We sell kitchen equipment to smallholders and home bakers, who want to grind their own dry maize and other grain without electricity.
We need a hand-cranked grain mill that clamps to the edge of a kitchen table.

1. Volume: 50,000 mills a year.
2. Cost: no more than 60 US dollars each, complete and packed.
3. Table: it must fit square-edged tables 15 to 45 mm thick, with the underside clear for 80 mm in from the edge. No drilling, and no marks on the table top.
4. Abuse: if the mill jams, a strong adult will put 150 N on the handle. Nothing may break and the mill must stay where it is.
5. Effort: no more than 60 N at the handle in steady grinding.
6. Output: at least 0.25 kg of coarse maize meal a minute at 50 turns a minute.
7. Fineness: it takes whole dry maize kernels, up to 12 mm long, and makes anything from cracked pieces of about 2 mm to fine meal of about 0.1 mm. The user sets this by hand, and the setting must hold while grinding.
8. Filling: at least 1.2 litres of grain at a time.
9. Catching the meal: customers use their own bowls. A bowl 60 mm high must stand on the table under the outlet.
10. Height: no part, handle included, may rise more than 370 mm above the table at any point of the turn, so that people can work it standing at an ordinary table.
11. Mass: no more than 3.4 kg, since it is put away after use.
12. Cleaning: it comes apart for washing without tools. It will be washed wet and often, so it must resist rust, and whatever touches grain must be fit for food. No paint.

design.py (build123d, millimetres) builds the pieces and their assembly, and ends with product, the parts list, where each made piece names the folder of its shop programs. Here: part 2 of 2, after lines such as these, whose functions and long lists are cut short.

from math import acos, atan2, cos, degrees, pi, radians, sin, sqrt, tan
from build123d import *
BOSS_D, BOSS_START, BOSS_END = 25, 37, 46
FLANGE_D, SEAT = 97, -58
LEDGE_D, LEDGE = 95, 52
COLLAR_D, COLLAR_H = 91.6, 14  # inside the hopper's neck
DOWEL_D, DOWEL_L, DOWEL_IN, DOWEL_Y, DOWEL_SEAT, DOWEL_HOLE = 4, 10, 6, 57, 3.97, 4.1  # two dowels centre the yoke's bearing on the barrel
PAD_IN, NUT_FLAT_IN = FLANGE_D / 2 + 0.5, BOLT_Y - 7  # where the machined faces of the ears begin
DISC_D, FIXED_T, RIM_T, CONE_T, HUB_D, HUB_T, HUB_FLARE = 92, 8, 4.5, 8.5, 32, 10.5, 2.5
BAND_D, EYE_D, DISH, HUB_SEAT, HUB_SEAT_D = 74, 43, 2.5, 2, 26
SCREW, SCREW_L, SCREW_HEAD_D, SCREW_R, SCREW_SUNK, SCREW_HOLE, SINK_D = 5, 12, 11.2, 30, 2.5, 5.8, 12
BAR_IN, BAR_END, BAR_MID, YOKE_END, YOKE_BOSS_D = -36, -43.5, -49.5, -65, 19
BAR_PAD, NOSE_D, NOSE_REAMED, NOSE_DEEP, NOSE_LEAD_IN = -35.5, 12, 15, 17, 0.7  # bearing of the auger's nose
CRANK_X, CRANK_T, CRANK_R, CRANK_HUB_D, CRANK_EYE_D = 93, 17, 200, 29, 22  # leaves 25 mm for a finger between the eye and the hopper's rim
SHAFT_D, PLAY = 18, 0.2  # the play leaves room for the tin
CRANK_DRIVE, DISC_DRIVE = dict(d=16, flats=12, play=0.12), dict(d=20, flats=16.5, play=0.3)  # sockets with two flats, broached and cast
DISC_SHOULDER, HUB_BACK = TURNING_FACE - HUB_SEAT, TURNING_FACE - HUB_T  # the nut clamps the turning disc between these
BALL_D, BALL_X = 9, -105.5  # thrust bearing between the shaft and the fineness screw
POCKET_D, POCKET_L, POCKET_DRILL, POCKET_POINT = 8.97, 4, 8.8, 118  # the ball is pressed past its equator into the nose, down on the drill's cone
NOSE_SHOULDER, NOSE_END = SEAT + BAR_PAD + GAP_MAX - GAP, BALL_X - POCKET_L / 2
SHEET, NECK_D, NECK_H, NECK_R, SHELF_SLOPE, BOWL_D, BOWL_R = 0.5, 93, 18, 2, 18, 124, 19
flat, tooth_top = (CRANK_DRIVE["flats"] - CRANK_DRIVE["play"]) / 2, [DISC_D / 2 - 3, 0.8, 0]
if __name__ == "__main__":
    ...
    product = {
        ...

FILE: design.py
        # these bands hold before tinning, not after it; the plays leave room for the tin
        "tolerances": {
            "Body": {"datums": [[SEAT, SCREW_R, 0], [BOSS_START, 0, 0]],
                     "features": [{"at": [BOSS_START, 0, 0], "d": SHAFT_D, "size": "H8", "ra": 1.6},
                                  {"at": [0, COLLAR_D / 2, LEDGE + COLLAR_H / 2], "size": "h10"},
                                  *[{"at": [SEAT + 2, y, 0], "d": DOWEL_HOLE, "size": "H8", "position": 0.05} for y in (DOWEL_Y, -DOWEL_Y)],
                                  *[{"at": [SEAT, y, 0], "place": 0.05} for y in (NUT_FLAT_IN, -NUT_FLAT_IN)]]},
            "Yoke": {"datums": [[0, NUT_FLAT_IN, 0], [BAR_END, 0, 0]],
                     "features": [{"at": [BAR_END, 0, 0], "d": NOSE_D, "size": "H8", "ra": 1.6},
                                  *[{"at": [-2, y, 0], "d": DOWEL_SEAT, "size": "H7", "position": 0.05} for y in (DOWEL_Y, -DOWEL_Y)]]},
            "Auger": {"datums": [[DISC_SHOULDER, 0, HUB_SEAT_D / 2 - 1], [BOSS_START, (SHAFT_D - PLAY) / 2, 0]],
                      "features": [{"at": [BOSS_START, (SHAFT_D - PLAY) / 2, 0], "size": "h9", "ra": 0.8},
                                   {"at": [(BALL_X + NOSE_SHOULDER) / 2, (NOSE_D - PLAY) / 2, 0], "size": "h9", "position": 0.1, "ra": 0.8},
                                   {"at": [BALL_X, 0, 0], "d": POCKET_D, "size": "H7"},
                                   *[{"at": [CRANK_X + 5, 0, z], "place": 0.02} for z in (flat, -flat)]]},
            "Fixed disc": {"datums": [[0, SCREW_R, -FIXED_T]], "features": [{"at": tooth_top, "place": 0.02}]},
            "Turning disc": {"datums": [[0, HUB_SEAT_D / 2 - 1, -HUB_SEAT]],
                             "features": [{"at": tooth_top, "place": 0.02}, {"at": [0, HUB_SEAT_D / 2 - 1, -HUB_T], "place": 0.05}]},
            "Crank": {"datums": [[0, 0, -CRANK_DRIVE["d"] / 2]],
                      "features": [{"at": [CRANK_T / 2, 0, CRANK_R], "size": "H11"},
                                   *[{"at": [CRANK_T / 2, 0, side * CRANK_DRIVE["flats"] / 2], "place": 0.025} for side in (1, -1)]]},
            "Hopper": {"features": [{"at": [0, NECK_D / 2 - SHEET, COLLAR_H / 2], "size": [-0.2, 0.2]}]},
        },
    }
